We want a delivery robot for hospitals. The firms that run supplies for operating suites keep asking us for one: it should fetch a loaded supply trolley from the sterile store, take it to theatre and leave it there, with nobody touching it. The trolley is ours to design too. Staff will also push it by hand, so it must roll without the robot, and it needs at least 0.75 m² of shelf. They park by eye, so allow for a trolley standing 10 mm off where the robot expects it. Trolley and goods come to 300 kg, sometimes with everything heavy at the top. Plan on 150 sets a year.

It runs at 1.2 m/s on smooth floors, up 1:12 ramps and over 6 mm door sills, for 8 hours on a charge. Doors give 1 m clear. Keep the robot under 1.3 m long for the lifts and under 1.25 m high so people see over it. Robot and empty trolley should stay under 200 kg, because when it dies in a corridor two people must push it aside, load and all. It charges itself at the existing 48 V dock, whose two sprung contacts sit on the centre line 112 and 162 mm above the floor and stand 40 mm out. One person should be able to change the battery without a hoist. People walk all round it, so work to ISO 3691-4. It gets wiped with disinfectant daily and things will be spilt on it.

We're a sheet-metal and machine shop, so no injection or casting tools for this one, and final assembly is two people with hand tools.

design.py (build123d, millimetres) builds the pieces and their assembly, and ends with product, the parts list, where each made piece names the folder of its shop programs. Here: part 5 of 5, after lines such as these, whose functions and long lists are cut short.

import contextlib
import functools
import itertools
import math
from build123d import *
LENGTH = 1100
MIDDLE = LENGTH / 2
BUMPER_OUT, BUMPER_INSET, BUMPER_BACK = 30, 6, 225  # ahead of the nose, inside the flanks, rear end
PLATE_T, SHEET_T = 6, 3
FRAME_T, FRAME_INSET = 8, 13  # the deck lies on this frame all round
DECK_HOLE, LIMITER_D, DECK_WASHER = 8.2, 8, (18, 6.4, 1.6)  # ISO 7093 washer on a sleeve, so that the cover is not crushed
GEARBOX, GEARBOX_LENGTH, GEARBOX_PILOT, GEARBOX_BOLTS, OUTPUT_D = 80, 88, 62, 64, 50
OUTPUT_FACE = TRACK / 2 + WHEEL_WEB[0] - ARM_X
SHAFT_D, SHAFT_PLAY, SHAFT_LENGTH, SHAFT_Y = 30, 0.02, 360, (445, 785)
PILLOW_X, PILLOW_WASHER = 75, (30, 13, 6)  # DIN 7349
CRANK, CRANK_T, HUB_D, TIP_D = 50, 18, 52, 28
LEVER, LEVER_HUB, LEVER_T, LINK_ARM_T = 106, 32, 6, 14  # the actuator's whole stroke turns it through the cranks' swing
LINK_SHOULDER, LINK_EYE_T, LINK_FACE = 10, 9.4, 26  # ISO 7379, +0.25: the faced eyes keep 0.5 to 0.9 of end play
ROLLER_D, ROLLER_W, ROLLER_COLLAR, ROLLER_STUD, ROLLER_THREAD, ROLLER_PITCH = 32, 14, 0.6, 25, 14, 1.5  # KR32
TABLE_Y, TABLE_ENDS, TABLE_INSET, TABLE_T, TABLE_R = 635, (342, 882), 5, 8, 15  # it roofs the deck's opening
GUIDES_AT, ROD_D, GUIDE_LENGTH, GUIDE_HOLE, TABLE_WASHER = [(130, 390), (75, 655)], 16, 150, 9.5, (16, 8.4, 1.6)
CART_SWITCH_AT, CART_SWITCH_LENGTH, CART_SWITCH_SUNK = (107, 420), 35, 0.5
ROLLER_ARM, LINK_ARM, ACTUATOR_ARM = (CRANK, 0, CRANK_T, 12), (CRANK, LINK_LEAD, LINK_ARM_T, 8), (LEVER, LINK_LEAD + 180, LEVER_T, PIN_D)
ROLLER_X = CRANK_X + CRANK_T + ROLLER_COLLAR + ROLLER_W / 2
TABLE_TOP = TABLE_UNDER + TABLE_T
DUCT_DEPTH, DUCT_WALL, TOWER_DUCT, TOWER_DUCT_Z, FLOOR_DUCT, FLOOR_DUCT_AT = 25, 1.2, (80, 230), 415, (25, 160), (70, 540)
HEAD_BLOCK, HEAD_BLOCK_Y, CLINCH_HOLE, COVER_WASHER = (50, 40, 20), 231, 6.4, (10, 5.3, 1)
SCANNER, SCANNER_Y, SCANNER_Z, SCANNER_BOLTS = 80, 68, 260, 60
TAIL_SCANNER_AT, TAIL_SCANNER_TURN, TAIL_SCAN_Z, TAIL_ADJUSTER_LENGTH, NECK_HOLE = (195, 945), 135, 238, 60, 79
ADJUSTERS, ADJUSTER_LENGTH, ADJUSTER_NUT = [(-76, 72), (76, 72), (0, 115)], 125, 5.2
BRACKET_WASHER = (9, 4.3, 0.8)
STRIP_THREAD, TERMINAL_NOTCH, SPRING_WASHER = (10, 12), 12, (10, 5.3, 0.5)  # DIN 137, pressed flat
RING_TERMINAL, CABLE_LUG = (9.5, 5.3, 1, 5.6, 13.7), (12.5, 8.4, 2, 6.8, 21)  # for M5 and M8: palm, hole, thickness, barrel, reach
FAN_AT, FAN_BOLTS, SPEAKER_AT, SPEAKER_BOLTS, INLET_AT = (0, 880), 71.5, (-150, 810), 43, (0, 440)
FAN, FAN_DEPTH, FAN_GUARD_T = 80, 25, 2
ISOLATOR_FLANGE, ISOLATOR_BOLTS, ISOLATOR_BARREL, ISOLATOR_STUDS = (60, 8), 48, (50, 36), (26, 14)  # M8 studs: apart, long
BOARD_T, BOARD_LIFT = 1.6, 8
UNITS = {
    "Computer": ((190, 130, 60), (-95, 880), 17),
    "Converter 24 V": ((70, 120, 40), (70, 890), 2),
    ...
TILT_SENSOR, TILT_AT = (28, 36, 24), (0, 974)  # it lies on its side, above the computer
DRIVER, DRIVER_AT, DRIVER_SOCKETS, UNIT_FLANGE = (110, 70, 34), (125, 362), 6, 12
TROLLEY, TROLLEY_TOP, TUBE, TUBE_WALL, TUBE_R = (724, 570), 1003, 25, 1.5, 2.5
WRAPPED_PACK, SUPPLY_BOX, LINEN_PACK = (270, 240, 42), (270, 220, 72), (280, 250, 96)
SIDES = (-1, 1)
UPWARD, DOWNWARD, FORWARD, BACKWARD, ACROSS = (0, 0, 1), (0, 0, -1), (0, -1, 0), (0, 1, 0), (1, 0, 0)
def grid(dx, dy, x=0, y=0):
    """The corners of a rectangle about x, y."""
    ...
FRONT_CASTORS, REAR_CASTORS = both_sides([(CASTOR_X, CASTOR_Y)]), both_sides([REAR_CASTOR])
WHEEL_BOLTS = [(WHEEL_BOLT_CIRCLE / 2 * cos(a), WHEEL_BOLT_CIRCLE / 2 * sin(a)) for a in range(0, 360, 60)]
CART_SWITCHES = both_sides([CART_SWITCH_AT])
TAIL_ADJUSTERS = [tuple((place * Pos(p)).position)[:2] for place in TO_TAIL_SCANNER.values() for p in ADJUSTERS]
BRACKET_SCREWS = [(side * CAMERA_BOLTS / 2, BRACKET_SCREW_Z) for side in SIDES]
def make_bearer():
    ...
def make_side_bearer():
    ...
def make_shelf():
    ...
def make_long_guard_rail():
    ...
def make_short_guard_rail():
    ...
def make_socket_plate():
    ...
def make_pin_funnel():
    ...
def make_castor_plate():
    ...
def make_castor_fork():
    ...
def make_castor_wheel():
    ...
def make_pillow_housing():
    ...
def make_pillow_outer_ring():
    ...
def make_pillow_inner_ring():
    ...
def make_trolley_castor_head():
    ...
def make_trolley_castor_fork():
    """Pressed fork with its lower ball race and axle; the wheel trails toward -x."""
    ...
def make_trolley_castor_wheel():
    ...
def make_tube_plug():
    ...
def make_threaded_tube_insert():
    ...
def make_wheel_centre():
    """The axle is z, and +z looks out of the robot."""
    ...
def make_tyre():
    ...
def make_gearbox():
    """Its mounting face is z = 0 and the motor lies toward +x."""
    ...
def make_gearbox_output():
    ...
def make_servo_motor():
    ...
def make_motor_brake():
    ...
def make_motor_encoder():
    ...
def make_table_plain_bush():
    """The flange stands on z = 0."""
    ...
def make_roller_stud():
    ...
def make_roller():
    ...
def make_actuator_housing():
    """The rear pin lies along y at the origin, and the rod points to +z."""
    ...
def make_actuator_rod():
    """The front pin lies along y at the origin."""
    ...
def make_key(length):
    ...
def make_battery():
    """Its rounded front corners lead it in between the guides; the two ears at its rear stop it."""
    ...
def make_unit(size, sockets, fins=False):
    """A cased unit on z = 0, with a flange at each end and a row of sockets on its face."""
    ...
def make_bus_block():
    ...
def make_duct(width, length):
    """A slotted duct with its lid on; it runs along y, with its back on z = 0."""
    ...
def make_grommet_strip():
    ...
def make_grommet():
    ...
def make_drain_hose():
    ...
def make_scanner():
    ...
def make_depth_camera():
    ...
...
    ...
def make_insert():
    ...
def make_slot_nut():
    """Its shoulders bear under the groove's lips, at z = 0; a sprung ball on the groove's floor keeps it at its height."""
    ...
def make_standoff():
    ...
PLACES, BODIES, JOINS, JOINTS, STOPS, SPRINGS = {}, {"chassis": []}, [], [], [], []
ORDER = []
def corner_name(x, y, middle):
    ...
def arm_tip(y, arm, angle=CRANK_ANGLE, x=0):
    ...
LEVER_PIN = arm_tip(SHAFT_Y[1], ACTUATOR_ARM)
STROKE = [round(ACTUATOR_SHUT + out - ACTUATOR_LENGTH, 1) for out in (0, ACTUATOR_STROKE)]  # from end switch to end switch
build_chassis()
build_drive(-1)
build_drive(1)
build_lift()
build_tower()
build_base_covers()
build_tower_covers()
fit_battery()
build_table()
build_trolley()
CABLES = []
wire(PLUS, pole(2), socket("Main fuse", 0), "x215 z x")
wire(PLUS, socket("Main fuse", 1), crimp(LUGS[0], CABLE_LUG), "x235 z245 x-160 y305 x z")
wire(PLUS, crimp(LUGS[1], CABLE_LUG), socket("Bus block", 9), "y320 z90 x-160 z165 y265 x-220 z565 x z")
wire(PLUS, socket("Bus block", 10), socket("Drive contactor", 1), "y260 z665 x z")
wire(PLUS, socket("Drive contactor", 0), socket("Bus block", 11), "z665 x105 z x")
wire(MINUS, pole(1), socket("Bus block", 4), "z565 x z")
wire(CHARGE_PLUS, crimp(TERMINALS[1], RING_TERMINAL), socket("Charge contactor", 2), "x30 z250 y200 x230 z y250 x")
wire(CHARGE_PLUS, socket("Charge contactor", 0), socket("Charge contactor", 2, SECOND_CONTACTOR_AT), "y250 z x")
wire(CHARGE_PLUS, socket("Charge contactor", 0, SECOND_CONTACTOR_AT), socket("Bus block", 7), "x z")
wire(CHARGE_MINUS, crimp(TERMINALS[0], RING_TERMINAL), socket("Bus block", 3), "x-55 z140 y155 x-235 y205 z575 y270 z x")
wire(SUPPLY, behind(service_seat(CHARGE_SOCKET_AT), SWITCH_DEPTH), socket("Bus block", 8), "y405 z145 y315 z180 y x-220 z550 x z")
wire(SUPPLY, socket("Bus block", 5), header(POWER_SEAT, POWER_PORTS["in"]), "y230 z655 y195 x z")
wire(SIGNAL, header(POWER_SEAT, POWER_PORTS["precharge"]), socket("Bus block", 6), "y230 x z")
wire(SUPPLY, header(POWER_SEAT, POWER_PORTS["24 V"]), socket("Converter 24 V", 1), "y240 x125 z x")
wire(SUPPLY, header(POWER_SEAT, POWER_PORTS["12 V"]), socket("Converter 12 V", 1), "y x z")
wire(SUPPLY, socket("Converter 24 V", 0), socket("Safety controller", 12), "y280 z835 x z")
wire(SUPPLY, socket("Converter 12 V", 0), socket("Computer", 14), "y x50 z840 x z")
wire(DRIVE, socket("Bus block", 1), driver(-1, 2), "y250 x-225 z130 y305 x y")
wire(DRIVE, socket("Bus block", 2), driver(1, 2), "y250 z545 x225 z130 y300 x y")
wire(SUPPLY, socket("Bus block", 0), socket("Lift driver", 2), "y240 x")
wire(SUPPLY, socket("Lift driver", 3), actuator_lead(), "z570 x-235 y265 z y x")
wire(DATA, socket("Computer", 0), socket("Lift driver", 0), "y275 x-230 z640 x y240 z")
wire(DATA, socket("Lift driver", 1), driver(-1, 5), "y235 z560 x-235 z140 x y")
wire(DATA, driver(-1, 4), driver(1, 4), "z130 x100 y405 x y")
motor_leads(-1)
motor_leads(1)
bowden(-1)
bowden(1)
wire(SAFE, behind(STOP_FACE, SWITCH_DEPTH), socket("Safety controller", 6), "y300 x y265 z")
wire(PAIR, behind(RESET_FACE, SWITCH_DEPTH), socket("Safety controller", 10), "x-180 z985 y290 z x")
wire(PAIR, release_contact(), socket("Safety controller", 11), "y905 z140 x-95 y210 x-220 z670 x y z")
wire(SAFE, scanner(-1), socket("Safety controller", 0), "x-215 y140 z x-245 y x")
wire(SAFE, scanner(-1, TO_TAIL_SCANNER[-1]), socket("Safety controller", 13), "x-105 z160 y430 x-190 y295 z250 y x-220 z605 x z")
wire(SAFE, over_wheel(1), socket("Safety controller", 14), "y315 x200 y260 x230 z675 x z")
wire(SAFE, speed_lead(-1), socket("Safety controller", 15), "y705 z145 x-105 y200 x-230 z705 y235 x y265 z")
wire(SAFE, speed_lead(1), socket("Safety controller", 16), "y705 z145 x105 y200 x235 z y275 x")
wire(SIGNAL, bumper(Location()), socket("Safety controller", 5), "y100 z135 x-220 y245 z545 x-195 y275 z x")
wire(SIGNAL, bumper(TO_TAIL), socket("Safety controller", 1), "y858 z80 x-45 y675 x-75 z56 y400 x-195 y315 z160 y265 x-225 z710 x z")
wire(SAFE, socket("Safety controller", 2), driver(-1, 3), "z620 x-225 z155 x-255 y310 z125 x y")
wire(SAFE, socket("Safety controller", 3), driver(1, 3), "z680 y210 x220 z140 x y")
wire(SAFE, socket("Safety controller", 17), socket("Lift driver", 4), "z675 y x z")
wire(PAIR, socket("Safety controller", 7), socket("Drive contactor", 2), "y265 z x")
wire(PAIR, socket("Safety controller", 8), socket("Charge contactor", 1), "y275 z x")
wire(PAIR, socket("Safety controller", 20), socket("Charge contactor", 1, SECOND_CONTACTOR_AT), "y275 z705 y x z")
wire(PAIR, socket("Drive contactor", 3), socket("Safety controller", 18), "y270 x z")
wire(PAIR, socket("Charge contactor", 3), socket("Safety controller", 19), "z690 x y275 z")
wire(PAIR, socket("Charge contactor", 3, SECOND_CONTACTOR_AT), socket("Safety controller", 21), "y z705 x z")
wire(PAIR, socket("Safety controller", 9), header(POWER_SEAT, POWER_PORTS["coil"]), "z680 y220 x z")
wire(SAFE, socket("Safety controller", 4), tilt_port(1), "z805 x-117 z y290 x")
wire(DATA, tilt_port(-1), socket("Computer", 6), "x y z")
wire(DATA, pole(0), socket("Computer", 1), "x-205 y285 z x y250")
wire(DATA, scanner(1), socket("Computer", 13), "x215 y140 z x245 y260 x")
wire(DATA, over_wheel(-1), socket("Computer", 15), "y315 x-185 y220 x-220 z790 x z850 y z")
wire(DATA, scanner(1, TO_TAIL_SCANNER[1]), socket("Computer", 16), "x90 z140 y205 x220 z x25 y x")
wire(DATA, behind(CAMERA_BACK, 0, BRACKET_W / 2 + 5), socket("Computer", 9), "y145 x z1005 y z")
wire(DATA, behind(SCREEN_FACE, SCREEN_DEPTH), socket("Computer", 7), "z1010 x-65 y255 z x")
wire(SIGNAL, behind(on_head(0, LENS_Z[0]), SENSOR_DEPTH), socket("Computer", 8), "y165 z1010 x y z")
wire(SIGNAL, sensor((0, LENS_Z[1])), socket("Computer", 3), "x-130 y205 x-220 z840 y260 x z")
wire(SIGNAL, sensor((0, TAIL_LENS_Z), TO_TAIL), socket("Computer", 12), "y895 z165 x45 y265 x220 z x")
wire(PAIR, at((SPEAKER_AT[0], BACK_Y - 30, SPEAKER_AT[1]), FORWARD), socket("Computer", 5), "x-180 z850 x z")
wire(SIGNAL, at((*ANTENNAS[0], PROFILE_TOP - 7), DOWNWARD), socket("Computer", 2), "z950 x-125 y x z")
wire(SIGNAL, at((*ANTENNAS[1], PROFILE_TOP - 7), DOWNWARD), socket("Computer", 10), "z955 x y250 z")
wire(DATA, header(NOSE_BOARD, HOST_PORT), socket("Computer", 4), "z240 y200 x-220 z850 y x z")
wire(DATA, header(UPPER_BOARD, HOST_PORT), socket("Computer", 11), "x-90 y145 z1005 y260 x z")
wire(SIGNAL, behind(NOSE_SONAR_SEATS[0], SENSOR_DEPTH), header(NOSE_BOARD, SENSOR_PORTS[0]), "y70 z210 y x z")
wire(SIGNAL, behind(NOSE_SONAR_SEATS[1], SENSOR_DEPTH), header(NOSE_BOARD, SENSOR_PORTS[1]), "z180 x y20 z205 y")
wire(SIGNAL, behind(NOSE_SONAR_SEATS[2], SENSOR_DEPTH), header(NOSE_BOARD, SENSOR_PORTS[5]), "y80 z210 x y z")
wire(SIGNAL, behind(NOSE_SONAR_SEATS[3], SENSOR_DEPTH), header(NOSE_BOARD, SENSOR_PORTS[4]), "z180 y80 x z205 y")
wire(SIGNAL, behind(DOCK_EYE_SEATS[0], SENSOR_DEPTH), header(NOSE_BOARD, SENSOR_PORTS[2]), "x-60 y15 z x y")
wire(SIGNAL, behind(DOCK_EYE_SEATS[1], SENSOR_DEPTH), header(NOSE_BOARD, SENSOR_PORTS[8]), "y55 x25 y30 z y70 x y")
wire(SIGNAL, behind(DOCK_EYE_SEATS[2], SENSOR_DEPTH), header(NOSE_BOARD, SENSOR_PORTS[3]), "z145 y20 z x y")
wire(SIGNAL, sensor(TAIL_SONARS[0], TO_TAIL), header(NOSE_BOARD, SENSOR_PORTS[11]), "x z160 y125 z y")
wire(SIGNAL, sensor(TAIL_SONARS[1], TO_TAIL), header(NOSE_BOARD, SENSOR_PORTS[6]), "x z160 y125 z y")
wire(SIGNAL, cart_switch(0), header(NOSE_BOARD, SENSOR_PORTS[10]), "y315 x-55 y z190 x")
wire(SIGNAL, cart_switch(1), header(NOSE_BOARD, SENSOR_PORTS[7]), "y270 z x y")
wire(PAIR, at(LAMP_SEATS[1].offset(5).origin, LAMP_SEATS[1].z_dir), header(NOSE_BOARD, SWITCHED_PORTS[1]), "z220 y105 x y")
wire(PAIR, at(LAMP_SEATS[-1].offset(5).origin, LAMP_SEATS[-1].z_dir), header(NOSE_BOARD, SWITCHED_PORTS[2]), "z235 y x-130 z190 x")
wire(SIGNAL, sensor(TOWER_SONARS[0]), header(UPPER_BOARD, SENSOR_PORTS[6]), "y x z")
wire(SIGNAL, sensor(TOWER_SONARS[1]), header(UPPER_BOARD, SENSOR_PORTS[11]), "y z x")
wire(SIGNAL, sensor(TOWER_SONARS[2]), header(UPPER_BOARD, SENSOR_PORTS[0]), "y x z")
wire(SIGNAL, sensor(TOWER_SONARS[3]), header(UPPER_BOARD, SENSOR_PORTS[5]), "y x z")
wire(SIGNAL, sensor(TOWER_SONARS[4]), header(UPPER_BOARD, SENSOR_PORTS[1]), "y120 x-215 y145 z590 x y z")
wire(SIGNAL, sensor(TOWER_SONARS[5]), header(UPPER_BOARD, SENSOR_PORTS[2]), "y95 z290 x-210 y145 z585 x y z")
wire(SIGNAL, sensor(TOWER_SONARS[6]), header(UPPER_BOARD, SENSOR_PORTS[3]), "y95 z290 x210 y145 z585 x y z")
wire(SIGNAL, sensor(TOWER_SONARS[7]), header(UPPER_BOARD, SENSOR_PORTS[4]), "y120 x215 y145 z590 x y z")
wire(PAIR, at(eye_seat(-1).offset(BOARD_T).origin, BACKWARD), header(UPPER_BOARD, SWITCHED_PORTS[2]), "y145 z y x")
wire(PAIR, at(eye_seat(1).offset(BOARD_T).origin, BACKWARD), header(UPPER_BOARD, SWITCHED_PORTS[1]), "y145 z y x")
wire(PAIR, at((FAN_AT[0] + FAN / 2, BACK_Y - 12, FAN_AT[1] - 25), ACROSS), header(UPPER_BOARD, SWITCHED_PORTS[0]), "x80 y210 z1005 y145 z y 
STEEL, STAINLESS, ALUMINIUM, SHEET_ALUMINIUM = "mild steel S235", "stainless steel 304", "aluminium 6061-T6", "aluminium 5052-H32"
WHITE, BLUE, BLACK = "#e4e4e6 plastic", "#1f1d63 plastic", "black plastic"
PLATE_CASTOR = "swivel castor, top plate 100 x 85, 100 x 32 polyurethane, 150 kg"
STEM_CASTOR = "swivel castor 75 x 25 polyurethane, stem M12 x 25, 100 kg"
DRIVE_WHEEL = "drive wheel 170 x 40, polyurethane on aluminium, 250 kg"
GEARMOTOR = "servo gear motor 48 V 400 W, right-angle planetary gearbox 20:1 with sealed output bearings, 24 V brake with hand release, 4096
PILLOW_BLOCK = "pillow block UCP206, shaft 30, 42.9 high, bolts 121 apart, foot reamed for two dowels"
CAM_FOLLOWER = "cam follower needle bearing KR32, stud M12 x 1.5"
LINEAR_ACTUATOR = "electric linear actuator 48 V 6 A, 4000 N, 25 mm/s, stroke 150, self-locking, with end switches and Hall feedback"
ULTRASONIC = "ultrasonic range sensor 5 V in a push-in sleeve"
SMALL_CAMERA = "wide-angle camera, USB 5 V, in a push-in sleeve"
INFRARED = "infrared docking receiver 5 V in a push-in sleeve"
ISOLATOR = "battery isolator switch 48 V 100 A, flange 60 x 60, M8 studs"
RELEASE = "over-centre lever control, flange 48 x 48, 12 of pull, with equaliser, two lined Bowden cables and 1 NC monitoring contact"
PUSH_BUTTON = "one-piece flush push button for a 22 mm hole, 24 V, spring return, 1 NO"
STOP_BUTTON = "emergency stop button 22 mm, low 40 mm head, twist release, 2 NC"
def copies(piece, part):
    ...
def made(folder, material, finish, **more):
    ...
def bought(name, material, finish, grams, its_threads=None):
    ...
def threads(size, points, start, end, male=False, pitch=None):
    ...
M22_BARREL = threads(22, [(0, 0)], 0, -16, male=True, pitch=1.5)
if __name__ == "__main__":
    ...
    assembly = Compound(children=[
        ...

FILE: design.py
        *copies("Bearer", make_bearer()),  # Bearer
        *copies("Side bearer", make_side_bearer()),  # Side bearer
        *copies("Shelf", make_shelf()),  # Shelf
        *copies("Long guard rail", make_long_guard_rail()),  # Long guard rail
        *copies("Short guard rail", make_short_guard_rail()),  # Short guard rail
        *copies("Socket plate", make_socket_plate()),  # Socket plate
        *copies("Pin funnel", make_pin_funnel()),  # Pin funnel
        *copies("Castor plate", make_castor_plate()),  # Castor plate
        *copies("Castor fork", make_castor_fork()),  # Castor fork
        *copies("Castor wheel", make_castor_wheel()),  # Castor wheel
        *copies("Trolley castor head", make_trolley_castor_head()),  # Trolley castor head
        *copies("Trolley castor fork", make_trolley_castor_fork()),  # Trolley castor fork
        *copies("Trolley castor wheel", make_trolley_castor_wheel()),  # Trolley castor wheel
        *copies("Tube plug", make_tube_plug()),  # Tube plug
        *copies("Threaded tube insert", make_threaded_tube_insert()),  # Threaded tube insert
        *copies("Wheel centre", make_wheel_centre()),  # Wheel centre
        *copies("Tyre", make_tyre()),  # Tyre
        *copies("Gearbox", make_gearbox()),  # Gearbox
        *copies("Gearbox output", make_gearbox_output()),  # Gearbox output
        *copies("Servo motor", make_servo_motor()),  # Servo motor
        *copies("Motor brake", make_motor_brake()),  # Motor brake
        *copies("Motor encoder", make_motor_encoder()),  # Motor encoder
        *copies("Pivot bush", make_pivot_bush()),  # Pivot bush
        *copies("Table plain bush", make_table_plain_bush()),  # Table plain bush
        *copies("Pillow block", make_pillow_housing()),  # Pillow block
        *copies("Pillow outer ring", make_pillow_outer_ring()),  # Pillow outer ring
        *copies("Pillow inner ring", make_pillow_inner_ring()),  # Pillow inner ring
        *copies("Roller stud", make_roller_stud()),  # Roller stud
        *copies("Roller", make_roller()),  # Roller
        *copies("Actuator housing", make_actuator_housing()),  # Actuator housing
        *copies("Actuator rod", make_actuator_rod()),  # Actuator rod
        *copies("Short key", make_key(CRANK_T)),  # Short key
        *copies("Long key", make_key(LEVER_HUB)),  # Long key
        *copies("Battery", make_battery()),  # Battery
        *copies("Servo driver", make_unit(DRIVER, DRIVER_SOCKETS, fins=True)),  # Servo driver
        *copies("Computer", make_unit(*UNITS["Computer"][::2], fins=True)),  # Computer
        *copies("Converter 24 V", make_unit(*UNITS["Converter 24 V"][::2], fins=True)),  # Converter 24 V
        *copies("Converter 12 V", make_unit(*UNITS["Converter 12 V"][::2], fins=True)),  # Converter 12 V
        *copies("Safety controller", make_unit(*UNITS["Safety controller"][::2])),  # Safety controller
        *copies("Lift driver", make_unit(*UNITS["Lift driver"][::2], fins=True)),  # Lift driver
        *copies("Drive contactor", make_unit(*UNITS["Drive contactor"][::2])),  # Drive contactor
        *copies("Charge contactor", make_unit(*UNITS["Charge contactor"][::2])),  # Charge contactor
        *copies("Main fuse", make_unit(*UNITS["Main fuse"][::2])),  # Main fuse
        *copies("Bus block", make_bus_block()),  # Bus block
        *copies("Tilt sensor", make_unit(TILT_SENSOR, 2)),  # Tilt sensor
        *copies("Tower duct", make_duct(*TOWER_DUCT)),  # Tower duct
        *copies("Floor duct", make_duct(*FLOOR_DUCT)),  # Floor duct
        *copies("Grommet strip", make_grommet_strip()),  # Grommet strip
        *copies("Grommet", make_grommet()),  # Grommet
        *copies("Scanner", make_scanner()),  # Scanner

        *copies("Drain hose", make_drain_hose()),  # Drain hose
        *copies("Depth camera", make_depth_camera()),  # Depth camera
        *copies("Sonar sleeve", make_sonar_sleeve()),  # Sonar sleeve
        *copies("Sonar head", make_sonar_head()),  # Sonar head
        *copies("Camera sleeve", make_camera_sleeve()),  # Camera sleeve
        *copies("Camera lens", make_camera_lens()),  # Camera lens
        *copies("Dock eye sleeve", make_dock_eye_sleeve()),  # Dock eye sleeve
        *copies("Dock eye lens", make_dock_eye_lens()),  # Dock eye lens
        *copies("Ring terminal", make_ring_terminal(*RING_TERMINAL)),  # Ring terminal
        *copies("Cable lug", make_ring_terminal(*CABLE_LUG)),  # Cable lug
        *copies("Cart switch", make_cart_switch()),  # Cart switch
        *copies("Corner lamp", make_corner_lamp()),  # Corner lamp
        *copies("Bumper", make_bumper()),  # Bumper
        *copies("Screen", make_screen()),  # Screen
        *copies("Stop button body", make_stop_button_body()),  # Stop button body
        *copies("Stop button head", make_stop_button_head()),  # Stop button head
        *copies("Push button body", make_push_button_body()),  # Push button body
        *copies("Push button head", make_push_button_head()),  # Push button head
        *copies("Isolator body", make_isolator_body()),  # Isolator body
        *copies("Isolator knob", make_isolator_knob()),  # Isolator knob
        *copies("Release control", make_release_control()),  # Release control
        *copies("Release handle", make_release_handle()),  # Release handle
        *copies("Charge socket", make_charge_socket()),  # Charge socket
        *copies("Panel nut", make_panel_nut()),  # Panel nut
        *copies("Fan", make_fan()),  # Fan
        *copies("Finger guard", make_finger_guard()),  # Finger guard
        *copies("Speaker", make_speaker()),  # Speaker
        *copies("Antenna", make_antenna()),  # Antenna
        *copies("Wrapped pack", make_pack(WRAPPED_PACK, 18)),  # Wrapped pack
        *copies("Supply box", make_pack(SUPPLY_BOX, 5)),  # Supply box
        *copies("Linen pack", make_pack(LINEN_PACK, 20)),  # Linen pack
        *copies("Shoulder screw 10x10", make_shoulder_screw(LINK_SHOULDER)),  # Shoulder screw 10x10
        *copies("Shoulder screw 10x30", make_shoulder_screw(30)),  # Shoulder screw 10x30
        *copies("Slot nut", make_slot_nut()),  # Slot nut
        *copies("Standoff", make_standoff()),  # Standoff
        *copies("Cap screw M3x6", make_cap_screw(3, 6)),  # Cap screw M3x6
        *copies("Cap screw M4x8", make_cap_screw(4, 8)),  # Cap screw M4x8
        *copies("Cap screw M4x10", make_cap_screw(4, 10)),  # Cap screw M4x10
        *copies("Cap screw M6x20", make_cap_screw(6, 20)),  # Cap screw M6x20
        *copies("Cap screw M6x25", make_cap_screw(6, 25)),  # Cap screw M6x25
        *copies("Cap screw M6x30", make_cap_screw(6, 30)),  # Cap screw M6x30
        *copies("Cap screw M6x50", make_cap_screw(6, 50)),  # Cap screw M6x50
        *copies("Cap screw M8x20", make_cap_screw(8, 20)),  # Cap screw M8x20
        *copies("Button screw M4x10", make_button_screw(4, 10)),  # Button screw M4x10
        *copies("Button screw M4x12", make_button_screw(4, 12)),  # Button screw M4x12
        *copies("Button screw M5x10", make_button_screw(5, 10)),  # Button screw M5x10
        *copies("Button screw M5x12", make_button_screw(5, 12)),  # Button screw M5x12
        *copies("Button screw M5x16", make_button_screw(5, 16)),  # Button screw M5x16
        *copies("Button screw M6x16", make_button_screw(6, 16)),  # Button screw M6x16
        *copies("Button screw M8x16", make_button_screw(8, 16)),  # Button screw M8x16
        *copies("Button screw M8x20", make_button_screw(8, 20)),  # Button screw M8x20
        *copies("Countersunk screw M4x12", make_countersunk_screw(4, 12)),  # Countersunk screw M4x12
        *copies("Countersunk screw M5x16", make_countersunk_screw(5, 16)),  # Countersunk screw M5x16
        *copies("Countersunk screw M6x20", make_countersunk_screw(6, 20)),  # Countersunk screw M6x20
        *copies("Bolt M8x16", make_hexagon_bolt(8, 16)),  # Bolt M8x16
        *copies("Bolt M8x20", make_hexagon_bolt(8, 20)),  # Bolt M8x20
        *copies("Bolt M12x45", make_hexagon_bolt(12, 45)),  # Bolt M12x45
        *copies("Set screw M6x10", make_set_screw(6, 10)),  # Set screw M6x10
        *copies("Tapping screw 2.9x9.5", make_tapping_screw(2.9, 9.5)),  # Tapping screw 2.9x9.5
        *copies("Tapping screw 4.2x16", make_tapping_screw(4.2, 16)),  # Tapping screw 4.2x16
        *copies("Nut M6", make_nut(6, ADJUSTER_NUT)),  # Nut M6
        *copies("Lock nut M12", make_lock_nut(12, 10.8)),  # Lock nut M12
        *copies("Roller nut", make_nut(12, 6)),  # Roller nut
        *copies("Clinch nut", make_clinch_nut()),  # Clinch nut
        *copies("Washer M4", make_washer(BRACKET_WASHER)),  # Washer M4
        *copies("Washer M5", make_washer(COVER_WASHER)),  # Washer M5
        *copies("Washer M8", make_washer(TABLE_WASHER)),  # Washer M8
        *copies("Spring washer M5", make_washer(SPRING_WASHER)),  # Spring washer M5
        *copies("Thin nut M12", make_nut(12, 6)),  # Thin nut M12
        *copies("Lock nut M8", make_lock_nut(8, 6.8)),  # Lock nut M8
        *copies("Heavy washer", make_washer(PILLOW_WASHER)),  # Heavy washer
        *copies("Large washer", make_washer(DECK_WASHER)),  # Large washer
        *copies("Compression limiter", make_compression_limiter()),  # Compression limiter
        *copies("Adjuster", make_adjuster(ADJUSTER_LENGTH)),  # Adjuster
        *copies("Tail adjuster", make_adjuster(TAIL_ADJUSTER_LENGTH)),  # Tail adjuster
        *copies("Dowel", make_dowel()),  # Dowel
        *copies("Insert M5", make_insert()),  # Insert M5
    ])

    product = {
        "name": "Hospital delivery robot with supply trolley",
        "yearly": 150,
        "pieces": {
            "Tower shell": made("tower_shell", "ABS", WHITE),
            "Head cap": made("head_cap", "ABS", WHITE),
            "Nose cover": made("nose_cover", "ABS", WHITE),
            "Tail cover": made("tail_cover", "ABS", WHITE),
            "Side cover": made("side_cover", "ABS", WHITE),
            "Service cover": made("service_cover", "ABS", WHITE),
            "Tower back": made("tower_back", "ABS", WHITE),
            "Battery hatch": made("battery_hatch", "ABS", WHITE),
            "Deck cover": made("deck_cover", "ABS", "#15152b plastic"),
            "Hatch sill": made("hatch_sill", "ABS", "#15152b plastic"),
            "Head stripe": made("head_stripe", "ABS", BLUE),
            "Base band": made("base_band", "ABS", BLUE),
            "Side accent": made("side_accent", "ABS", BLUE),
            "Visor": made("visor", "PC", "#0c0c10 plastic"),
            "Face carrier": made("face_carrier", "PA12", BLACK),
            "Left eye ring": made("left_eye_ring", "resin", "#ffffff opal plastic"),
            "Right eye ring": made("right_eye_ring", "resin", "#ffffff opal plastic"),
            "Left lamp lens": made("left_lamp_lens", "resin", "#18141a plastic"),
            "Right lamp lens": made("right_lamp_lens", "resin", "#18141a plastic"),
            "Slot liner": made("slot_liner", "ABS", "#121020 plastic"),
            "Scanner hood": made("scanner_hood", "ABS", "#121020 plastic"),
            "Drip tray": made("drip_tray", "PA12", BLACK),
            "Scanner seal": made("scanner_seal", "rubber EPDM", "black rubber"),
            "Cover block": made("cover_block", "ABS", WHITE),
            "Seat block": made("seat_block", "ABS", WHITE),
            "Shell block": made("shell_block", "ABS", WHITE),
            "Head block": made("head_block", "ABS", WHITE),
            "Charging strip": made("charging_strip", "brass C360", "brass"),
            "Strip insulator": made("strip_insulator", "PA12", BLACK),
            "Floor plate": made("floor_plate", STEEL, "black paint"),
            "Long rib": made("long_rib", STEEL, "black paint"),
            "Cross rib": made("cross_rib", STEEL, "black paint"),
            "Pivot rib": made("pivot_rib", STEEL, "black paint"),
            "Pivot cheek": made("pivot_cheek", STEEL, "black paint"),
            "Bumper rail": made("bumper_rail", STEEL, "black paint"),
            "Service panel": made("service_panel", STEEL, "black paint"),
            "Release panel": made("release_panel", STEEL, "black paint"),
            "Front castor pocket": made("front_castor_pocket", STEEL, "black paint"),
            "Lift plate": made("lift_plate", STEEL, "black paint"),
            "Actuator lug": made("actuator_lug", STEEL, "black paint"),
            "Rocker arm": made("rocker_arm", STEEL, "black paint"),
            "Rocker hub": made("rocker_hub", STEEL, "black paint"),
            "Castor pad": made("castor_pad", STEEL, "black paint"),
            "Pivot pin": made("pivot_pin", "steel C45", "blackened steel"),
            "Pin keeper": made("pin_keeper", STEEL, "zinc steel"),
            "Stop pad": made("stop_pad", "rubber NBR", "black rubber"),
            "Wheel spring": made("wheel_spring", "spring steel", "blackened steel"),
            "Spring spigot": made("spring_spigot", STAINLESS, "stainless steel"),
            "Side post": made("side_post", ALUMINIUM, "aluminium"),
            "Deck frame": made("deck_frame", ALUMINIUM, "aluminium", threads=threads(6, TAIL_ADJUSTERS, 0, FRAME_T)),
            "Deck post": made("deck_post", ALUMINIUM, "aluminium"),
            "Lift pillar": made("lift_pillar", ALUMINIUM, "aluminium"),
            "Spacer": made("spacer", ALUMINIUM, "aluminium"),
            "Table post": made("table_post", "hardened shaft steel", "ground steel"),
            "Lift shaft": made("lift_shaft", "steel C45", "blackened steel"),
            "Roller crank": made("roller_crank", "steel C45", "blackened steel"),
            "Link crank": made("link_crank", "steel C45", "blackened steel"),
            "Drive lever": made("drive_lever", "steel C45", "blackened steel"),
            "Link": made("link", STEEL, "zinc steel"),
            "Battery tray": made("battery_tray", STEEL, "zinc steel", threads=threads(6, ADJUSTERS, 0, PLATE_T)),
            "Shelf pillar": made("shelf_pillar", ALUMINIUM, "aluminium"),
            "Battery shelf": made("battery_shelf", ALUMINIUM, "aluminium"),
            "Battery guide": made("battery_guide", ALUMINIUM, "aluminium"),
            "Table": made("table", ALUMINIUM, "aluminium", threads=threads(12, CART_SWITCHES, 0, TABLE_T, pitch=1)),
            "Table skirt": made("table_skirt", STAINLESS, "stainless steel"),
            "Table rail": made("table_rail", STAINLESS, "stainless steel"),
            "Cart pin": made("cart_pin", STAINLESS, "stainless steel"),
            "Tower post": made("tower_post", "aluminium 6063-T6", "aluminium"),
            "Tower brace": made("tower_brace", SHEET_ALUMINIUM, "aluminium"),
            "Shell bracket": made("shell_bracket", SHEET_ALUMINIUM, "aluminium"),
            "Tower top plate": made("tower_top_plate", SHEET_ALUMINIUM, "aluminium"),
            "Electronics plate": made("electronics_plate", SHEET_ALUMINIUM, "aluminium"),
            "Camera bracket": made("camera_bracket", SHEET_ALUMINIUM, "aluminium"),
            "Scanner plate": made("scanner_plate", SHEET_ALUMINIUM, "aluminium"),
            "Sensor board": made("sensor_board", "FR4", "green"),
            "Power board": made("power_board", "FR4", "green"),
            "Eye board": made("eye_board", "FR4", "green"),
            "Trolley post": made("trolley_post", STAINLESS, "stainless steel"),
            "Bearer": made("bearer", STAINLESS, "stainless steel"),
            "Side bearer": made("side_bearer", STAINLESS, "stainless steel"),
            "Shelf": made("shelf", STAINLESS, "stainless steel"),
            "Long guard rail": made("long_guard_rail", STAINLESS, "stainless steel"),
            "Short guard rail": made("short_guard_rail", STAINLESS, "stainless steel"),
            "Socket plate": made("socket_plate", STAINLESS, "stainless steel"),
            "Pin funnel": made("pin_funnel", STAINLESS, "stainless steel"),
            "Castor plate": bought(PLATE_CASTOR, "zinc steel", "zinc steel", 295),
            "Castor fork": bought(PLATE_CASTOR, "zinc steel", "zinc steel", 304),
            "Castor wheel": bought(PLATE_CASTOR, "polyurethane on nylon", "dark grey plastic", 198),
            "Trolley castor head": bought(STEM_CASTOR, "zinc steel", "zinc steel", 80, threads(12, [(0, 0)], 0, 25, male=True)),
            "Trolley castor fork": bought(STEM_CASTOR, "zinc steel", "zinc steel", 150),
            "Trolley castor wheel": bought(STEM_CASTOR, "polyurethane on nylon", BLACK, 101),
            "Tube plug": bought("tube end plug for tube 25 x 25 x 1.5", "LDPE", "grey plastic", 4),
            "Threaded tube insert": bought("threaded tube insert M12 for tube 25 x 25 x 1.5", "PA6 with steel nut", "grey plastic", 28, threads(12, [(0, 0)], 2, -28)),
            "Wheel centre": bought(DRIVE_WHEEL, "aluminium", "aluminium", 650),
            "Tyre": bought(DRIVE_WHEEL, "polyurethane", "dark grey plastic", 280),
            "Gearbox": bought(GEARMOTOR, "aluminium and steel", "aluminium", 3100, threads(6, grid(GEARBOX_BOLTS, GEARBOX_BOLTS), 0, -16)),
            "Gearbox output": bought(GEARMOTOR, "steel", "bright steel", 800, threads(6, WHEEL_BOLTS, OUTPUT_FACE, OUTPUT_FACE - 16)),
            "Servo motor": bought(GEARMOTOR, "aluminium and steel", "black paint", 1250),
            "Motor brake": bought(GEARMOTOR, "steel", "dark grey paint", 480),
            "Motor encoder": bought(GEARMOTOR, "aluminium", BLACK, 120),
            "Pivot bush": bought("flanged composite bush 20 x 23 x 16.5, flange 30", "steel, bronze and PTFE", "tin", 16),
            "Table plain bush": bought("oil-free plain bearing bush 16 F7 x 28 x 37, flange 48, 29 MPa dry", "bronze with graphite plugs", "bronze", 160),
            "Pillow block": bought(PILLOW_BLOCK, "cast iron", "green paint", 990),
            "Pillow outer ring": bought(PILLOW_BLOCK, "bearing steel 100Cr6 with rubber seals", "bright steel", 170),
            "Pillow inner ring": bought(PILLOW_BLOCK, "bearing steel 100Cr6", "bright steel", 140),
            "Roller stud": bought(CAM_FOLLOWER, "bearing steel", "bright steel", 45, threads(12, [(0, 0)], ROLLER_THREAD - ROLLER_STUD, -ROLLER_STUD, male=True, pitch=ROLLER_PITCH)),
            "Roller": bought(CAM_FOLLOWER, "bearing steel", "ground steel", 60),
            "Actuator housing": bought(LINEAR_ACTUATOR, "aluminium and steel", "aluminium", 2300),
            "Actuator rod": bought(LINEAR_ACTUATOR, "stainless steel", "chrome", 550),
            "Short key": bought("parallel key DIN6885 A 8 x 7 x 18, steel C45", "steel C45", "bright steel", 7),
            "Long key": bought("parallel key DIN6885 A 8 x 7 x 32, steel C45", "steel C45", "bright steel", 13),
            "Battery": bought("lithium iron phosphate battery pack 48 V 40 Ah, 80 A, with BMS protection and thermistor", "steel case", "black paint", 23000),
            "Servo driver": bought("servo driver 48 V, 15 A, 35 A peak, CAN, 24 V logic supply, safe torque off, brake output", "aluminium", "black paint", 380),
            "Computer": bought("fanless industrial computer 12 V 35 W, with Wi-Fi, CAN, RS-485, audio amplifier, 12 V outlets and inertial unit", "aluminium", "dark grey paint", 1700),
            "Converter 24 V": bought("DC-DC converter 48 V to 24 V, 100 W", "aluminium", "aluminium", 420),
            "Converter 12 V": bought("DC-DC converter 48 V to 12 V, 100 W", "aluminium", "aluminium", 420),
            "Safety controller": bought("two-channel safety controller 24 V, with speed monitor for two sin/cos encoders, contactor monitoring and CANopen Safety", "PA6", "yellow plastic", 800),
            "Lift driver": bought("H-bridge motor driver 48 V 10 A, CAN, 24 V logic supply, two-channel safe torque off", "aluminium", "black paint", 190),
            "Drive contactor": bought("DC contactor 48 V 100 A, coil 24 V, with mirror contact", "PA6", "black plastic", 330),
            "Charge contactor": bought("DC contactor 48 V 50 A, coil 24 V, with mirror contact", "PA6", "black plastic", 250),
            "Main fuse": bought("fuse holder with fuse 58 V 60 A", "PA6", "black plastic", 70),
            "Bus block": bought("three-pole distribution block 100 A with seven blade fuses 58 V, 2 to 25 A", "PA6", "grey plastic", 190),
            "Tilt sensor": bought("two-axis tilt sensor 24 V, CANopen Safety, PL d, with bus input and output", "aluminium", "black paint", 100),
            "Tower duct": bought("slotted wiring duct 80 x 25 with lid, self-adhesive", "PVC", "grey plastic", 80),
            "Floor duct": bought("slotted wiring duct 25 x 25 with lid, self-adhesive", "PVC", "grey plastic", 45),
            "Grommet strip": bought("rubber grommet strip for sheet of 3", "rubber EPDM", "black rubber", 30),
            "Grommet": bought("push-in rubber grommet 6 x 12 for sheet of 3", "rubber EPDM", "black rubber", 1),
            "Scanner": bought("safety laser scanner 24 V 6 W, 270 degrees, IP65", "aluminium and PC", BLACK, 800, threads(4, grid(SCANNER_BOLTS, SCANNER_BOLTS), 0, 9)),
            "Drain hose": bought("silicone hose 8 x 11", "silicone", "grey rubber", 14),
            "Depth camera": bought("stereo depth camera, USB 5 V", "aluminium", BLACK, 75, threads(3, [(x, 0) for x, _ in BRACKET_SCREWS], 0, 6)),
            "Sonar sleeve": bought(ULTRASONIC, "TPE", WHITE, 6),
            "Sonar head": bought(ULTRASONIC, "aluminium", BLACK, 1),
            "Camera sleeve": bought(SMALL_CAMERA, "TPE", WHITE, 5),
            "Camera lens": bought(SMALL_CAMERA, "PC", BLACK, 1),
            "Dock eye sleeve": bought(INFRARED, "TPE", "dark grey plastic", 2),
            "Dock eye lens": bought(INFRARED, "PC", BLACK, 0.2),
            "Ring terminal": bought("crimp ring terminal M5, bare, 4-6 mm2", "copper, tinned", "tin", 1.4),
            "Cable lug": bought("bare ring terminal 10 mm2, M8", "copper, tinned", "tin", 4),
            "Cart switch": bought("inductive proximity sensor M12 x 1, flush, 5 to 30 V", "brass", "nickel", 22, threads(12, [(0, 0)], 0, -CART_SWITCH_LENGTH, male=True, pitch=1)),
            "Corner lamp": bought("LED module 12 V 0.3 W, amber, self-adhesive", "PC", WHITE, 4),
            "Bumper": bought("safety bumper 38 x 32, switching foam, 4 to trip and 22 overtravel, self-adhesive, curved to order", "polyurethane foam", "#1c1d1f plastic", 260),
            "Screen": bought("touch screen module 9 inch, 12 V 6 W, with adhesive gasket", "aluminium and PC", "#26262c plastic", 520),
            "Stop button body": bought(STOP_BUTTON, "PA6", BLACK, 40, M22_BARREL),
            "Stop button head": bought(STOP_BUTTON, "PA6", "#c4162a plastic", 14),
            "Push button body": bought(PUSH_BUTTON, "PA6", BLACK, 31, M22_BARREL),
            "Push button head": bought(PUSH_BUTTON, "PC", "blue plastic", 2.5),
            "Isolator body": bought(ISOLATOR, "PA6 and copper", BLACK, 230, threads(8, [(0, side * ISOLATOR_STUDS[0] / 2) for side in SIDES],
                                                                                    -ISOLATOR_BARREL[1], -ISOLATOR_BARREL[1] - ISOLATOR_STUDS[1], male=True)),
            "Isolator knob": bought(ISOLATOR, "PA6", "red plastic", 20),
            "Release control": bought(RELEASE, "zinc steel", "zinc steel", 180),
            "Release handle": bought(RELEASE, "PA6 on steel", "yellow plastic", 45),
            "Charge socket": bought("touch-proof panel socket 60 V 10 A for a 22 mm hole, two poles, with cap", "PA6", BLACK, 25, M22_BARREL),
            "Panel nut": bought("panel nut M22 x 1.5", "PA6", "grey plastic", 2, threads(22, [(0, 0)], 0, 5, pitch=1.5)),
            "Fan": bought("axial fan 80 x 80 x 25, 12 V 2 W, with M4 inserts", "PBT", BLACK, 75, threads(4, grid(FAN_BOLTS, FAN_BOLTS), 0, FAN_DEPTH)),
            "Finger guard": bought("moulded finger guard 80 x 80", "ABS", BLACK, 6),
            "Speaker": bought("loudspeaker 52 x 52, 8 ohm, 5 W, tapped M4", "steel", BLACK, 110, threads(4, grid(SPEAKER_BOLTS, SPEAKER_BOLTS), 0, 5)),
            "Antenna": bought("Wi-Fi stud antenna", "ABS", BLACK, 14, threads(6, [(0, 0)], 0, -10, male=True)),
            "Wrapped pack": {**bought("wrapped instrument set", "paper", "#2a4f9a paint", 1500), "prop": True},
            "Supply box": {**bought("box of sterile supplies", "card", "white paint", 800), "prop": True},
            "Linen pack": {**bought("pack of drapes", "paper", "#d9dce2 paint", 900), "prop": True},
            "Shoulder screw 10x10": bought("shoulder screw 10 x 10, M8, ISO 7379, 12.9", "alloy steel 12.9", "blackened steel", 20, threads(8, [(0, 0)], 0, -13, male=True)),
            "Shoulder screw 10x30": bought("shoulder screw 10 x 30, M8, ISO 7379, 12.9", "alloy steel 12.9", "blackened steel", 33, threads(8, [(0, 0)], 0, -13, male=True)),
            "Slot nut": bought("T-slot nut with sprung ball for profile 30, slot 8, M5", "mild steel", "zinc steel", 10, threads(5, [(0, 0)], 1.5, -4.5)),
            "Standoff": bought("hexagon standoff M3 x 8 with a stud of 6", "brass", "nickel", 2,
                               threads(3, [(0, 0)], 0, -6, male=True) + threads(3, [(0, 0)], BOARD_LIFT, BOARD_LIFT - 6)),
            "Cap screw M3x6": {"bought": "ISO4762 M3x6"},
            "Cap screw M4x8": {"bought": "ISO4762 M4x8"},
            "Cap screw M4x10": {"bought": "ISO4762 M4x10"},
            "Cap screw M6x20": {"bought": "ISO4762 M6x20"},
            "Cap screw M6x25": {"bought": "ISO4762 M6x25"},
            "Cap screw M6x30": {"bought": "ISO4762 M6x30"},
            "Cap screw M6x50": {"bought": "ISO4762 M6x50"},
            "Cap screw M8x20": {"bought": "ISO4762 M8x20"},
            "Button screw M4x10": {"bought": "ISO7380 M4x10"},
            "Button screw M4x12": {"bought": "ISO7380 M4x12"},
            "Button screw M5x10": {"bought": "ISO7380 M5x10"},
            "Button screw M5x12": {"bought": "ISO7380 M5x12"},
            "Button screw M5x16": {"bought": "ISO7380 M5x16"},
            "Button screw M6x16": {"bought": "ISO7380 M6x16"},
            "Button screw M8x16": {"bought": "ISO7380 M8x16"},
            "Button screw M8x20": {"bought": "ISO7380 M8x20"},
            "Countersunk screw M4x12": {"bought": "ISO10642 M4x12", "finish": "white paint"},
            "Countersunk screw M5x16": {"bought": "ISO10642 M5x16"},
            "Countersunk screw M6x20": {"bought": "ISO10642 M6x20"},
            "Bolt M8x16": {"bought": "ISO4017 M8x16"},
            "Bolt M8x20": {"bought": "ISO4017 M8x20"},
            "Bolt M12x45": {"bought": "ISO4017 M12x45"},
            "Set screw M6x10": {"bought": "ISO4026 M6x10"},
            "Tapping screw 2.9x9.5": {"bought": "TAPPING 2.9x9.5"},
            "Tapping screw 4.2x16": {"bought": "TAPPING 4.2x16"},
            "Nut M6": {"bought": "ISO4032 M6"},
            "Lock nut M12": {"bought": "ISO7040 M12"},
            "Roller nut": {"bought": "ISO4035 M12x1.5"},
            "Clinch nut": {"bought": "CLINCH M5"},
            "Washer M4": {"bought": "ISO7089 M4"},
            "Washer M5": {"bought": "ISO7089 M5"},
            "Washer M8": {"bought": "ISO7089 M8"},
            "Spring washer M5": {"bought": "DIN137 M5"},
            "Thin nut M12": {"bought": "ISO4035 M12x1"},
            "Lock nut M8": {"bought": "ISO7040 M8"},
            "Heavy washer": bought("heavy washer DIN7349 M12, 30 x 6, zinc steel", "mild steel", "zinc steel", 27),
            "Large washer": bought("large washer ISO7093 M6, 18 x 1.6, zinc steel", "mild steel", "zinc steel", 2.8),
            "Compression limiter": bought("compression limiter sleeve for M6, 8 x 4, zinc steel", "mild steel", "zinc steel", 0.7),
            "Adjuster": {"bought": "ROD M6x125"},
            "Tail adjuster": {"bought": "ROD M6x60"},
            "Dowel": {"bought": "ISO2338 6x24"},
            "Insert M5": {"bought": "INSERT M5x8"},
        },
        "bodies": BODIES,
        "joins": JOINS,
        "joints": JOINTS,
        "stops": STOPS,
        "springs": SPRINGS,

        "loops": [{"between": ["lift", "rear lift shaft"], "at": list(LEVER_PIN), "axis": ACROSS},
                  {"between": ["link", "front lift shaft"], "at": list(arm_tip(SHAFT_Y[0], LINK_ARM, x=-LEVER_T / 2)), "axis": ACROSS},
                  # The rollers run along the rails' straight track into the hooks' slots; outside the hooks the table's weight keeps it on them
                  {"between": ["table", "rear lift shaft"], "type": "slot", "at": list(arm_tip(SHAFT_Y[1], ROLLER_ARM, x=-ROLLER_X)), "axis": ACROSS, "along": BACKWARD}],
        "rolls": {"along": FORWARD, "wheels": [["right wheel", "Tyre-1"], ["left wheel", "Tyre-2"],
                                               *[[corner_name(x, y, MIDDLE) + " castor wheel", f"Castor wheel-{k + 1}"] for k, (x, y) in enumerate(FRONT_CASTORS + REAR_CASTORS)]]},
        # 1.27 N m (1.6 at the driver's limit, which keeps the front castors down) x 20 x 0.94 at each wheel; 135 rpm is 1.2 m/s
        # The lift has no brake of its own: its screw locks itself
        "drives": [{"joint": "right wheel", "by": ["Gearbox-1", "Gearbox output-1"], "rated": 24, "peak": 30, "speed": 810, "brake": True},
                   {"joint": "left wheel", "by": ["Gearbox-2", "Gearbox output-2"], "rated": 24, "peak": 30, "speed": 810, "brake": True},
                   {"joint": "lift", "by": ["Actuator housing-1", "Actuator rod-1"], "rated": 4000, "peak": 4000, "speed": 25, "brake": True}],
        "tools": [{"on": "Table-1", "at": [0, TABLE_Y, TABLE_TOP], "payload_kg": 300}],  # the trolley and its load
        "carries": [{"on": ["Table rail-1", "Table rail-2"], "newtons": 2940}],
        # Supply rails
        #   48 V, 60 A     battery (40 Ah, 80 A) > main fuse > isolator > bus block, in 10 mm2; minus returns by the bus block
        #   48 V drives    bus block > drive contactor (100 A, precharged through 47 ohm on the power board) > third pole of the bus block
        #   branch fuses   in the bus block: 25 A each wheel, 10 A lift, 7.5 A power board, 2 A precharge, 20 A dock, 10 A charge socket
        #   48 V charge    strips > two charge contactors (50 A) in series > bus block, 12 A in 4 mm2; dead until docked; the dock's sprung contacts reach over the bumper
        #   48 V rescue    touch-proof charge socket > bus block, 5 A; it needs no contactor, and so wakes a flat battery
        #   24 V, 4 A      power board > converter > safety controller > contactor coils, brakes, three scanners, tilt sensor, the drivers' logic
        #   12 V, 8 A      power board > converter > computer > screen and sensor boards > fan, eyes, lamps
        #   5 V            a regulator on each sensor board for its sensors; the computer's USB for the cameras
        # Loads and inputs
        #   wheel motors (10 A, 13 A peak) and brakes   servo drivers (15 A, 35 A peak, brake output), DRIVE cable of 2.5 mm2
        #   wheel encoders                              servo drivers, DATA cable; CAN runs computer > lift driver > servo drivers, with their 24 V
        #   lift actuator (6 A), Hall and end switches  lift driver (10 A), SUPPLY cable of 1 mm2
        #   safety channel of each wheel encoder        speed monitor of the safety controller, SAFE cable; it picks the scanners' fields by both wheels' speed
        #   tilt sensor                                 safety controller, SAFE cable, in its CAN line to the computer; down a ramp the monitor allows 0.5 m/s
        #   stop button, fields of the three scanners   safety controller, two channels, SAFE cable; bumpers by SIGNAL cable
        #   at the dock and under a trolley             the fields shrink only below 0.1 m/s by that monitor, from which it stops within the bumper's overtravel
        #   in reverse                                  the monitor allows 0.15 m/s
        #   turning, and lowering the table             only while the rear scanners find both flanks and the gap under the table clear
        #   on a stop                                   it takes torque off both wheels and the lift, drops the brakes (SAFE cable) and opens the drive contactor (PAIR cable)
        #   mirror contacts of the three contactors     safety controller, PAIR cable; one that has not opened bars reset, driving and charging
        #   reset button, contact of the brake release  safety controller, PAIR cable; the release pulls both brakes open without power, and bars driving
        #   scanner data, depth camera, screen, BMS     computer, DATA cable; three cameras and two antennas by SIGNAL, speaker by PAIR cable
        #   6 sonars, 3 dock eyes, 2 cart switches      lower sensor board, SIGNAL cable; corner lamps on its switched outputs, PAIR cable
        #   8 tower sonars, 4 ports spare               upper sensor board, SIGNAL cable; eye boards and fan on its switched outputs, PAIR cable
        "cables": CABLES,
        "order": ORDER,
        "show": [{"light": True, "seconds": 0.5}, {"move": {"lift": STROKE[1]}, "seconds": 2}, {"move": {"roll": 900}, "seconds": 2.5}, {"move": {"lift": 0}, "seconds": 2}],
        # Mass, payload and run time are estimates; the grams here are about 21 kg short: the robot with its cables comes to 165 kg, and the empty trolley to 28 kg
        "spec": {"grams": 172000, "size": [TROLLEY[0] + 44, LENGTH + 2 * BUMPER_OUT, 1123], "volts": 48, "watts": 180, "run_hours": 8,
                 "work": [{"drive": "lift", "by": "motor", "out": "table", "travel": CRANK, "newtons": 2940, "rated": 4000}]},
    }
